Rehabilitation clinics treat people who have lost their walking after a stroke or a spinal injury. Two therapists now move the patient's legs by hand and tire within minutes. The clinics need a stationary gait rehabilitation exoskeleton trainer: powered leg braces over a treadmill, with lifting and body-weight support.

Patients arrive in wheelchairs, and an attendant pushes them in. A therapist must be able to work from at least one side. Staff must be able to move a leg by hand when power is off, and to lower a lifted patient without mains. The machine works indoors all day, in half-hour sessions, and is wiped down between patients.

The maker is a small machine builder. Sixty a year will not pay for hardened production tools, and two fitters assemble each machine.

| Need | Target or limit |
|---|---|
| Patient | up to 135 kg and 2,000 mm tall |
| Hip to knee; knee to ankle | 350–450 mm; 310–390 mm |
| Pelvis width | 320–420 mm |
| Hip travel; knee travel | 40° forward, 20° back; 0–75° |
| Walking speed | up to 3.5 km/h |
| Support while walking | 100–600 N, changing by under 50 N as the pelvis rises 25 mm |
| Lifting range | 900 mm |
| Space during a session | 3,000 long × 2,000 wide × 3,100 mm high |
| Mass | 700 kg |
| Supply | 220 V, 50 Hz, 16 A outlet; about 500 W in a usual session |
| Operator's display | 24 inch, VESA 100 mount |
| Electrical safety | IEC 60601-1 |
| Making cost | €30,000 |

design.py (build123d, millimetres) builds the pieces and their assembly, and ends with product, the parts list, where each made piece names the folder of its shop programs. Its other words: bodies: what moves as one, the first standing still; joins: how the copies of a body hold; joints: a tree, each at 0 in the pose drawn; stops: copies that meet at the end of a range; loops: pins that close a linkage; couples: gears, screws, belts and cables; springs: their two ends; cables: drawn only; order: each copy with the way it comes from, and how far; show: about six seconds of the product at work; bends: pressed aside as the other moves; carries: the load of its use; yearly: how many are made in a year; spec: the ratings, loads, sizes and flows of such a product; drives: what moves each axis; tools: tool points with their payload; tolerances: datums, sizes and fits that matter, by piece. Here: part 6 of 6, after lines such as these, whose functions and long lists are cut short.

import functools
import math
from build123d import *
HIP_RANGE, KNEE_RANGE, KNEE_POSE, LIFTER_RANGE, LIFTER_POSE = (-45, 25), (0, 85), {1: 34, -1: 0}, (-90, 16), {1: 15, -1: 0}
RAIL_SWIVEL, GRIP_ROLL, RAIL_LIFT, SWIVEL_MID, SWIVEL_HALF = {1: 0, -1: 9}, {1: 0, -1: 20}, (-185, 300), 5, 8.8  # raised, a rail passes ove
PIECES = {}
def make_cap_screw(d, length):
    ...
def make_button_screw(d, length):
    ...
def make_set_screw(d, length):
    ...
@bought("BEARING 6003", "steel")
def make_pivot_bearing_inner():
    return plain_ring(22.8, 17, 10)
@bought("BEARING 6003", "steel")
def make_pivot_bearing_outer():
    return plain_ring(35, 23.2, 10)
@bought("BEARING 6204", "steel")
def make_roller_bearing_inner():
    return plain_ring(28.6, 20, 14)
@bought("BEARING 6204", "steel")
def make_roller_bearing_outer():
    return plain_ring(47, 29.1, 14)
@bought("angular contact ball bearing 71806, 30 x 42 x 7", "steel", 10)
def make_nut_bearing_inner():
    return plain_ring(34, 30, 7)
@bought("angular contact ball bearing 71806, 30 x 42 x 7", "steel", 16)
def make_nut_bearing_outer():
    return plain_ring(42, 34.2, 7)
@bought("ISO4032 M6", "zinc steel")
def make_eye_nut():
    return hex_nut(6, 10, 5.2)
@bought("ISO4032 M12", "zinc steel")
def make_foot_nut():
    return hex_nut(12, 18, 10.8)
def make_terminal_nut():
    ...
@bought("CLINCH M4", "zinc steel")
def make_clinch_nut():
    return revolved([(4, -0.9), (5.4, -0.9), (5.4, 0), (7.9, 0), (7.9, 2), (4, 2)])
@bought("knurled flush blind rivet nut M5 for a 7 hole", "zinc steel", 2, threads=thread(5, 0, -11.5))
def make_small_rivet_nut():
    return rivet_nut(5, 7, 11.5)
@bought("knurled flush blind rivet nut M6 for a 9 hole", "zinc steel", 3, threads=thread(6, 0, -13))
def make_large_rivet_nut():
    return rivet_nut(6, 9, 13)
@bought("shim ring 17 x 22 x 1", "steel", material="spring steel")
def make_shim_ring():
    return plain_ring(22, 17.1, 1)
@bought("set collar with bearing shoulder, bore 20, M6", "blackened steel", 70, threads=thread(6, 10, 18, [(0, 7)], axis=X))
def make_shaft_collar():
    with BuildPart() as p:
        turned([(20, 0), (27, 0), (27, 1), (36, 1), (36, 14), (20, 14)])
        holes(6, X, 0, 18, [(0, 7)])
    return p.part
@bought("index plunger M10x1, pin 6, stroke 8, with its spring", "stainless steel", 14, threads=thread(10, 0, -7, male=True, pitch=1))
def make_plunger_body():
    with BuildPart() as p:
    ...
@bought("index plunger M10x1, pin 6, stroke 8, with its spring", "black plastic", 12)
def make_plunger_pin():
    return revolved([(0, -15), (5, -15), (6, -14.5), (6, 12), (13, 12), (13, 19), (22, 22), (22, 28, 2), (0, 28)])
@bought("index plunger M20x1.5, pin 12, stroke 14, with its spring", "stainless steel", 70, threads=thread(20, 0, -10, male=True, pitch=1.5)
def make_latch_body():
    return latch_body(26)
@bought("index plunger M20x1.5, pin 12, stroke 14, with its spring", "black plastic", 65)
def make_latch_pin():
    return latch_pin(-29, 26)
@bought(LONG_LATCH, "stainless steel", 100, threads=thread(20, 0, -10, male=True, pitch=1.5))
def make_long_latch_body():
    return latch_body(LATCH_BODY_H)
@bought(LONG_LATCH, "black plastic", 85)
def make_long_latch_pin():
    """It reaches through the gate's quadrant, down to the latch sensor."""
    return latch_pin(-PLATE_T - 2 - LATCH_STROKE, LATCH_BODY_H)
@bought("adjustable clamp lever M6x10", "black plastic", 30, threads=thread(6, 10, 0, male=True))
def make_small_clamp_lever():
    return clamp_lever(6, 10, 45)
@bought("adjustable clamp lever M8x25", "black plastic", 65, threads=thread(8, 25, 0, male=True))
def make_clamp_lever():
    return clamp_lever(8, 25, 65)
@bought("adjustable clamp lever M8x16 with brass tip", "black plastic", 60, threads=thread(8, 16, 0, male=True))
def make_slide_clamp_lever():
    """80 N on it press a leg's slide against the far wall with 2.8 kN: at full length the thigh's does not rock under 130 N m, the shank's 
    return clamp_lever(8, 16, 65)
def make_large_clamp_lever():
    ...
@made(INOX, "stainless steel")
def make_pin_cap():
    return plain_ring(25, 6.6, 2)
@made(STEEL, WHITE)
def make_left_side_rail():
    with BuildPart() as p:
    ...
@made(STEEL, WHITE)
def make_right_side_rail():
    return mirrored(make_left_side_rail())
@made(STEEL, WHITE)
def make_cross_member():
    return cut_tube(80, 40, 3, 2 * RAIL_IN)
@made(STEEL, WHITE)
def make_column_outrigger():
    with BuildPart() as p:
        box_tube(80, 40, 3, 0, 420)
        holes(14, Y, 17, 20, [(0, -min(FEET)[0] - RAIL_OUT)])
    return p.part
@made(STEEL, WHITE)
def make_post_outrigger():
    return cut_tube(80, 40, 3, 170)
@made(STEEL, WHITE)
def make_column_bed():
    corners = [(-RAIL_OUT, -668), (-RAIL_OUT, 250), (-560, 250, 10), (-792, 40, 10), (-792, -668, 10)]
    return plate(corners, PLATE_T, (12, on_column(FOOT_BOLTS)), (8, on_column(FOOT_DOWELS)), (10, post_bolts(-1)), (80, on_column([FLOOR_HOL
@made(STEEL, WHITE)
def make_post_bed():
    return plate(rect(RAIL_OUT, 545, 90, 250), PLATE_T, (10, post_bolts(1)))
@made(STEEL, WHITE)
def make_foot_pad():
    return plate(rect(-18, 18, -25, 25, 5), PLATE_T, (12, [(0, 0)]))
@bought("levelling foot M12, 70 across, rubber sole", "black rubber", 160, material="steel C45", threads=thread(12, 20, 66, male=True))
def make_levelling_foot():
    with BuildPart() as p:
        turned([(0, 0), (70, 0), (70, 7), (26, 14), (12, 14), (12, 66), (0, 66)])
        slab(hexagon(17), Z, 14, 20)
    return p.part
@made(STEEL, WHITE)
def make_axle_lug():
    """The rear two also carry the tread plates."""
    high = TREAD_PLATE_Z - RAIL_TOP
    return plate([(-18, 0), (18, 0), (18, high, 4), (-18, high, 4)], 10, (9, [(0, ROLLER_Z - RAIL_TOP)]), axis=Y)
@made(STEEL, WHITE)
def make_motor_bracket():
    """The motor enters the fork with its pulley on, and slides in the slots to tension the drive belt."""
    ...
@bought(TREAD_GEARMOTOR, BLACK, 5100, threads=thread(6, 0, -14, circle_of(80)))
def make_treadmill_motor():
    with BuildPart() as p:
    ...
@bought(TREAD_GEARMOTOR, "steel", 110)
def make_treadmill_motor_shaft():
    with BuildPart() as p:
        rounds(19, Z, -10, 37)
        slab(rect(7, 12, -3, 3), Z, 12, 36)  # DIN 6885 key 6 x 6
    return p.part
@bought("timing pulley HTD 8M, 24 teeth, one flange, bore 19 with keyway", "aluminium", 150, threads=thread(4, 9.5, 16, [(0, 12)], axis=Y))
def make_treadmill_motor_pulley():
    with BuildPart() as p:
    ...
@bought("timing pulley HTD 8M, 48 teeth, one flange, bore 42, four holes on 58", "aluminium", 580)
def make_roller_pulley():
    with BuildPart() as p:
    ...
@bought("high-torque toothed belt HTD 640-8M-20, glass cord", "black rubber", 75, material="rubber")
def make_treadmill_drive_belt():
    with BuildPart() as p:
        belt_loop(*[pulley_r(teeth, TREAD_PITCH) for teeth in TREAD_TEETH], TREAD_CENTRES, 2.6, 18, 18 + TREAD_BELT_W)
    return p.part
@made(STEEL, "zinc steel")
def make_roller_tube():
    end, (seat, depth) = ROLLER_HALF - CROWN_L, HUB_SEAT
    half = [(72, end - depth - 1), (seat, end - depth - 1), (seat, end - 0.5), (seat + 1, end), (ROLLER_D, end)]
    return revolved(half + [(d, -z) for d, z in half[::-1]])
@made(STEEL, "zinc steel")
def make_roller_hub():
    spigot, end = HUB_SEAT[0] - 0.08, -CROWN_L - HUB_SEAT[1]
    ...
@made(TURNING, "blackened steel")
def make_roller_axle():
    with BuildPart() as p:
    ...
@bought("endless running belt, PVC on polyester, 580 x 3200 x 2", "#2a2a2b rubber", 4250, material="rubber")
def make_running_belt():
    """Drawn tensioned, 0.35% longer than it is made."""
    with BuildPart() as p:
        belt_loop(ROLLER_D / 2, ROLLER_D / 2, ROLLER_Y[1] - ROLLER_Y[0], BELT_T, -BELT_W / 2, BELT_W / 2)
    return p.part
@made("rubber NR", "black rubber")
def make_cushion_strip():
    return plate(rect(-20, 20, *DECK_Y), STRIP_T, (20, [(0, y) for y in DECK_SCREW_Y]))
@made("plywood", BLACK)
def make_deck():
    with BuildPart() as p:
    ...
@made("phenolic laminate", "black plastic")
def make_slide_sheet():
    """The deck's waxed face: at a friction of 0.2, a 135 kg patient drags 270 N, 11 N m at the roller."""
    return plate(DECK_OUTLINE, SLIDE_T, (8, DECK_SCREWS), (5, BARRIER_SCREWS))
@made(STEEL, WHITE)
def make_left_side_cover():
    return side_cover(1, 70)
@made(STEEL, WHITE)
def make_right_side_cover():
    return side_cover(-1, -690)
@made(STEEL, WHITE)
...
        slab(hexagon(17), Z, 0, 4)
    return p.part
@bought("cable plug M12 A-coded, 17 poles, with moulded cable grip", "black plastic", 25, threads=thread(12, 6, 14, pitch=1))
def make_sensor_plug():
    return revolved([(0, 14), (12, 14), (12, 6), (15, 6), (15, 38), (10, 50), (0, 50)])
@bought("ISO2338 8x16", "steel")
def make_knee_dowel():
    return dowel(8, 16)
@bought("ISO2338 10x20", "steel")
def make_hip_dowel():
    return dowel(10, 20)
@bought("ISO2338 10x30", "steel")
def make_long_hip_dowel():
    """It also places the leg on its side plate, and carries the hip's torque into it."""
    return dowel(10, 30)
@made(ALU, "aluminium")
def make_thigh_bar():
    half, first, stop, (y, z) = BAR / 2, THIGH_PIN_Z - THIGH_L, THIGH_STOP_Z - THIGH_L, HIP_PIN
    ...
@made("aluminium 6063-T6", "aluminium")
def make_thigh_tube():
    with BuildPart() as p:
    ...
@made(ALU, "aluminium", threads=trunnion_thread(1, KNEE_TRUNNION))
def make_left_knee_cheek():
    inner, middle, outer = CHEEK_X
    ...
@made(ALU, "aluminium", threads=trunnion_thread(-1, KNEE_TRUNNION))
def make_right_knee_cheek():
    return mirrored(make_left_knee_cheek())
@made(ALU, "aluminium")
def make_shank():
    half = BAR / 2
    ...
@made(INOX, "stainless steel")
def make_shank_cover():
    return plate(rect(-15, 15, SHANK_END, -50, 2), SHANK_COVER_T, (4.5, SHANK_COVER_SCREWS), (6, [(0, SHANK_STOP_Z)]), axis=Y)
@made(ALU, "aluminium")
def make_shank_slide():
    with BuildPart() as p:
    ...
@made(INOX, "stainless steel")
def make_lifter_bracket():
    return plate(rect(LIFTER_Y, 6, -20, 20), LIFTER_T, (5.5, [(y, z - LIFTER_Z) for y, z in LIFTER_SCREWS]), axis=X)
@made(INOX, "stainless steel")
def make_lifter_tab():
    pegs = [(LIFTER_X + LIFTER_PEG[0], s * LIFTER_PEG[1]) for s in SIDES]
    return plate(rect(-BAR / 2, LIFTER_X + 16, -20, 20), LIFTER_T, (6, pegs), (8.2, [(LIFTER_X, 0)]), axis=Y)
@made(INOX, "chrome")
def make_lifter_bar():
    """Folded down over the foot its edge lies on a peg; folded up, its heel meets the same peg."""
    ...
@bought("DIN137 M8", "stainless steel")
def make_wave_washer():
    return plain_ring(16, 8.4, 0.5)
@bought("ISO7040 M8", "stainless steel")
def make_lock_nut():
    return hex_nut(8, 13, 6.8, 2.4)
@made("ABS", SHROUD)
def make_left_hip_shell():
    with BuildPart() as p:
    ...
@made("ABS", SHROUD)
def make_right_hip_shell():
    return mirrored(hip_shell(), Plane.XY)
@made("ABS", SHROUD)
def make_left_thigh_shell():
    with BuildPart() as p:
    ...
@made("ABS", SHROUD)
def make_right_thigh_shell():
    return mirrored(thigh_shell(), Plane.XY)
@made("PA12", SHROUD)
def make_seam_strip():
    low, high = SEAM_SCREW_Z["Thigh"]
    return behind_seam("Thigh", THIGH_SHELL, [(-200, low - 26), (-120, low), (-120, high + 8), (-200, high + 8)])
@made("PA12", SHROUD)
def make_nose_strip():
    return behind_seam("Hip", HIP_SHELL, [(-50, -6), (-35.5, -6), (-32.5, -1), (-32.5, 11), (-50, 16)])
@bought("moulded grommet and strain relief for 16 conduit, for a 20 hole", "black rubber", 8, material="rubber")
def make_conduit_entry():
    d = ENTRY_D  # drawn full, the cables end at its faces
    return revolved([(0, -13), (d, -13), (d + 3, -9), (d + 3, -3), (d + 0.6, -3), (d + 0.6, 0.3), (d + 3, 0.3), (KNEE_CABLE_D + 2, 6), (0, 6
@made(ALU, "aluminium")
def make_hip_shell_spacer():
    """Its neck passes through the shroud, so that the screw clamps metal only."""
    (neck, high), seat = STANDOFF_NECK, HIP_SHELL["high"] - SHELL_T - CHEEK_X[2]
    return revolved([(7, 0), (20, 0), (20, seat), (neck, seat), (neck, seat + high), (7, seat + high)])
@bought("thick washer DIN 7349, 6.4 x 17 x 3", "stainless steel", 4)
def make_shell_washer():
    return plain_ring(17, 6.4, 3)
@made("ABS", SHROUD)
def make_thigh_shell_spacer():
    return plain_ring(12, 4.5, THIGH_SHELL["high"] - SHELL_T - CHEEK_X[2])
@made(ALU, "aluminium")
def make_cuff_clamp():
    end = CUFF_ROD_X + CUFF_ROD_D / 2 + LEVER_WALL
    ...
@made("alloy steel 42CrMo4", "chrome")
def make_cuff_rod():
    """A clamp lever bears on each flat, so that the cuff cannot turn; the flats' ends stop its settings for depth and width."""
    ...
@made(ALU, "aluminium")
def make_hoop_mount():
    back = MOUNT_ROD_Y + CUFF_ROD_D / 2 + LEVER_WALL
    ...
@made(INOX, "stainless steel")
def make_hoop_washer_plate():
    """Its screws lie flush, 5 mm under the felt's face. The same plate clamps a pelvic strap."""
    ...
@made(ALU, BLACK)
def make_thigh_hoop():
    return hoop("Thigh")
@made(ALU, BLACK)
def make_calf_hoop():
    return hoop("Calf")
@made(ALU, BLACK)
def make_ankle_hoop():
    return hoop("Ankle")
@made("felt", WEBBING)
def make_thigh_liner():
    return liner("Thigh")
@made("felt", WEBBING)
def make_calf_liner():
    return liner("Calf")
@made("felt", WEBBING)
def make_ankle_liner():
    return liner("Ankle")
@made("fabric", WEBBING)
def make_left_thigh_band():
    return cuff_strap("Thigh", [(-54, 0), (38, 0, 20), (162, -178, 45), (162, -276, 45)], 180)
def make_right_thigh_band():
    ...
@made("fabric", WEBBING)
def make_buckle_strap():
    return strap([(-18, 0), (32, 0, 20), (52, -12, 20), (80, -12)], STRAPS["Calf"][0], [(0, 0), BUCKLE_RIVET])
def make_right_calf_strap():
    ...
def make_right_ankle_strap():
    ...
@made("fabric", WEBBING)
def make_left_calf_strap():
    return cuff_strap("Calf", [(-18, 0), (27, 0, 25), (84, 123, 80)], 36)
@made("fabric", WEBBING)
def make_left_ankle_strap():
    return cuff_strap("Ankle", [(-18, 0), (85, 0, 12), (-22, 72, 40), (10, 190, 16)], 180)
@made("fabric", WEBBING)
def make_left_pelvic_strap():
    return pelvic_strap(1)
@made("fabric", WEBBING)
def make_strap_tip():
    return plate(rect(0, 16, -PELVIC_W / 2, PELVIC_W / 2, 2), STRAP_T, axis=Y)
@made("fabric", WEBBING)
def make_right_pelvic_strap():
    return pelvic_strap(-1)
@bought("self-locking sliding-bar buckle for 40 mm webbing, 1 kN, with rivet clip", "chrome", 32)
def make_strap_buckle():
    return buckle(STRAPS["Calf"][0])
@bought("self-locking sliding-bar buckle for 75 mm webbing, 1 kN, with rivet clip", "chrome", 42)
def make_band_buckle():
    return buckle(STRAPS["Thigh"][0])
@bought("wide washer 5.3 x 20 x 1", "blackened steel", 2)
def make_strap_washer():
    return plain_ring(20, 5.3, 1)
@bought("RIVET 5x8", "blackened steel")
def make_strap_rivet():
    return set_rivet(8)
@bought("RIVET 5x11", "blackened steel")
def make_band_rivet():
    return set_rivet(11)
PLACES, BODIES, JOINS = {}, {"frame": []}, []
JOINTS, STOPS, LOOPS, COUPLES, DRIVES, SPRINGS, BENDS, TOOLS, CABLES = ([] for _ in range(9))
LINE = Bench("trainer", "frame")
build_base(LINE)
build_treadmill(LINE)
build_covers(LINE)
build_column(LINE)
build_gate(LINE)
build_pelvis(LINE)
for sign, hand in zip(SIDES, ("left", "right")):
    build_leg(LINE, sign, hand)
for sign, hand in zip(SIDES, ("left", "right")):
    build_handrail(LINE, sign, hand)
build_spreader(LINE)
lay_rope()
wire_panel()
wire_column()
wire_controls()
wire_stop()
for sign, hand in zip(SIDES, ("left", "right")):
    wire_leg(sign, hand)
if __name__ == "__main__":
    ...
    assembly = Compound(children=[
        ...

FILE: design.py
        *[at * make_right_thigh_band() for at in PLACES["Right thigh band"]],  # Right thigh band
        *[at * make_right_calf_strap() for at in PLACES["Right calf strap"]],  # Right calf strap
        *[at * make_right_ankle_strap() for at in PLACES["Right ankle strap"]],  # Right ankle strap
        *[at * make_post_slide() for at in PLACES["Post slide"]],  # Post slide
        *[at * make_post_key() for at in PLACES["Post key"]],  # Post key
        *[at * make_slide_piston() for at in PLACES["Slide piston"]],  # Slide piston
        *[at * make_post_collar() for at in PLACES["Post collar"]],  # Post collar
        *[at * make_piston_washer() for at in PLACES["Piston washer"]],  # Piston washer
        *[at * make_button_screw(8, 25) for at in PLACES["Button screw M8x25, thread lock"]],  # Button screw M8x25, thread lock
        *[at * make_set_screw(6, 20) for at in PLACES["Set screw M6x20, thread lock"]],  # Set screw M6x20, thread lock
        *[at * make_rail_head() for at in PLACES["Rail head"]],  # Rail head
        *[at * make_rail_arm() for at in PLACES["Rail arm"]],  # Rail arm
        *[at * make_swivel_clamp() for at in PLACES["Swivel clamp"]],  # Swivel clamp
        *[at * make_head_plug() for at in PLACES["Head plug"]],  # Head plug
        *[at * make_rail_cone() for at in PLACES["Rail cone"]],  # Rail cone
        *[at * make_left_grip_stem() for at in PLACES["Left grip stem"]],  # Left grip stem
        *[at * make_grip_tube() for at in PLACES["Grip tube"]],  # Grip tube
        *[at * make_stem_sleeve() for at in PLACES["Stem sleeve"]],  # Stem sleeve
        *[at * make_grip_sleeve() for at in PLACES["Grip sleeve"]],  # Grip sleeve
        *[at * make_grip_plug() for at in PLACES["Grip plug"]],  # Grip plug
        *[at * make_grip_pin() for at in PLACES["Grip pin"]],  # Grip pin
        *[at * make_set_screw(8, 12) for at in PLACES["Set screw M8x12, thread lock"]],  # Set screw M8x12, thread lock
        *[at * make_swivel_peg() for at in PLACES["Swivel peg"]],  # Swivel peg
        *[at * make_large_clamp_lever() for at in PLACES["Large clamp lever"]],  # Large clamp lever
        *[at * make_right_grip_stem() for at in PLACES["Right grip stem"]],  # Right grip stem
        *[at * make_stop_saddle() for at in PLACES["Stop saddle"]],  # Stop saddle
        *[at * make_stop_clamp_cap() for at in PLACES["Stop clamp cap"]],  # Stop clamp cap
        *[at * make_cap_screw(5, 25) for at in PLACES["Cap screw M5x25"]],  # Cap screw M5x25
        *[at * make_cap_screw(4, 35) for at in PLACES["Cap screw M4x35"]],  # Cap screw M4x35
        *[at * make_spreader_core() for at in PLACES["Spreader core"]],  # Spreader core
        *[at * make_rope_terminal() for at in PLACES["Rope terminal"]],  # Rope terminal
        *[at * make_terminal_nut() for at in PLACES["Terminal nut"]],  # Terminal nut
        *[at * make_karabiner() for at in PLACES["Karabiner"]],  # Karabiner
        *[at * make_karabiner_gate() for at in PLACES["Karabiner gate"]],  # Karabiner gate
        *[at * make_karabiner_sleeve() for at in PLACES["Karabiner sleeve"]],  # Karabiner sleeve
        *[at * make_hanger_eye() for at in PLACES["Hanger eye"]],  # Hanger eye
        *[at * make_hanger_strap() for at in PLACES["Hanger strap"]],  # Hanger strap
        *[at * make_strap_bridge() for at in PLACES["Strap bridge"]],  # Strap bridge
        *[at * make_button_screw(5, 16) for at in PLACES["Button screw M5x16, thread lock"]],  # Button screw M5x16, thread lock
        *[at * make_spreader_foam() for at in PLACES["Spreader foam"]],  # Spreader foam
        *[at * make_spreader_cover() for at in PLACES["Spreader cover"]],  # Spreader cover
        *[at * make_spreader_flap() for at in PLACES["Spreader flap"]],  # Spreader flap
    ])


def stride(left_hip, left_knee, right_hip, right_knee, belt):
    return {"move": {"left hip": -left_hip, "left knee": left_knee - KNEE_POSE[1], "right hip": -right_hip, "right knee": right_knee, "belt": belt}, "seconds": 0.55, "steady": True}


GAIT = [(26, 4, -14, 22), (4, 10, 16, 62), (-14, 22, 26, 4), (16, 62, 4, 10)]

product = {
    "name": "Gait rehabilitation exoskeleton trainer",
    "yearly": 60,

    "pieces": PIECES, "bodies": BODIES, "joins": JOINS, "joints": JOINTS, "stops": STOPS, "loops": LOOPS, "couples": COUPLES,
    "springs": SPRINGS, "bends": BENDS, "drives": DRIVES, "tools": TOOLS,
    # 220 V: C20 inlet with 12 A breaker switch and filter, through the 2500 VA transformer to both supplies; earth to a screw on the panel and one on the column.
    # 48 V, 42 A, 83 A peak: drive supply, through two two-pole contactors in series to all six servo drives, which at all their ratings take 1,780 W.
    # 24 V, 13 A: control supply with standby battery, to computer, display, motion controller, stop relay, safety relay, fan and hoist drive; it passes no contactor.
    # Drives 1 to 4: left hip, left knee, right hip, right knee. Each motor has four cores of 1.5 mm2 and four for its encoder, by loom terminal, loom and an M23 plug of its own.
    # Each load cell and joint encoder plugs into its actuator's amplifier board; a leg's two boards reach the motion controller by 16 poles of its M12 plug.
    # Drive 5: treadmill motor and encoder. Drive 6: preload motor, encoder and brake. Hoist drive: pendant, and through the lowering relay the winch with brake and encoder.
    # Load pin and travel encoder: inputs of the motion controller, which commands all drives over CAN.
    # Both palm switches: stop relay. It takes the torque off the hoist drive, whose brake then holds the patient, and trips the safety relay.
    # Stop relay, light barrier and latch sensor: safety relay. It opens both contactors, takes the torque off the six servo drives and tells the motion controller.
    # So with the gate open or a foot in the beam, legs and belt are dead, and the pendant still lifts and lowers the patient.
    # Pull switch: coil of the lowering relay, fed by the battery alone. It lowers at 40 mm/s without mains, drive or reset, even with a palm switch down: 0.1 of the battery's 4.5 Ah.
    "cables": CABLES,
    "order": LINE.steps,
    "show": [{"move": {"winch": 600, "park pin": 14, "right rail swivel": -RAIL_SWIVEL[-1]}, "seconds": 1},
             {"move": {"rise": 52, "preload": 80, "left rail lift": RAIL_LIFT[1], "right rail lift": RAIL_LIFT[1]}, "seconds": 1.2},
             *[stride(*GAIT[k % 4], 340 * k) for k in range(8)]],
    "carries": [{"on": [f"Karabiner-{k + 1}" for k in range(4)], "newtons": 1350}, {"on": ["Deck-1"], "newtons": 1350}],
    "tolerances": {"together": [["Column bed", "Column foot"], *(["Rail cone", piece] for piece in ("Rail arm", "Left grip stem", "Right grip stem")),
                                *([base, f"{side} {piece}"] for side in ("Left", "Right")
                                  for base, piece in (("Thigh tube", "knee cheek"), ("Beam block", "hip cheek"), ("Beam block", "side plate")))]},
    "spec": {"grams": 600000,
             "volts": 220, "watts": 500,
             "mates": [["Display bracket-1", "VESA 100"]]},
}
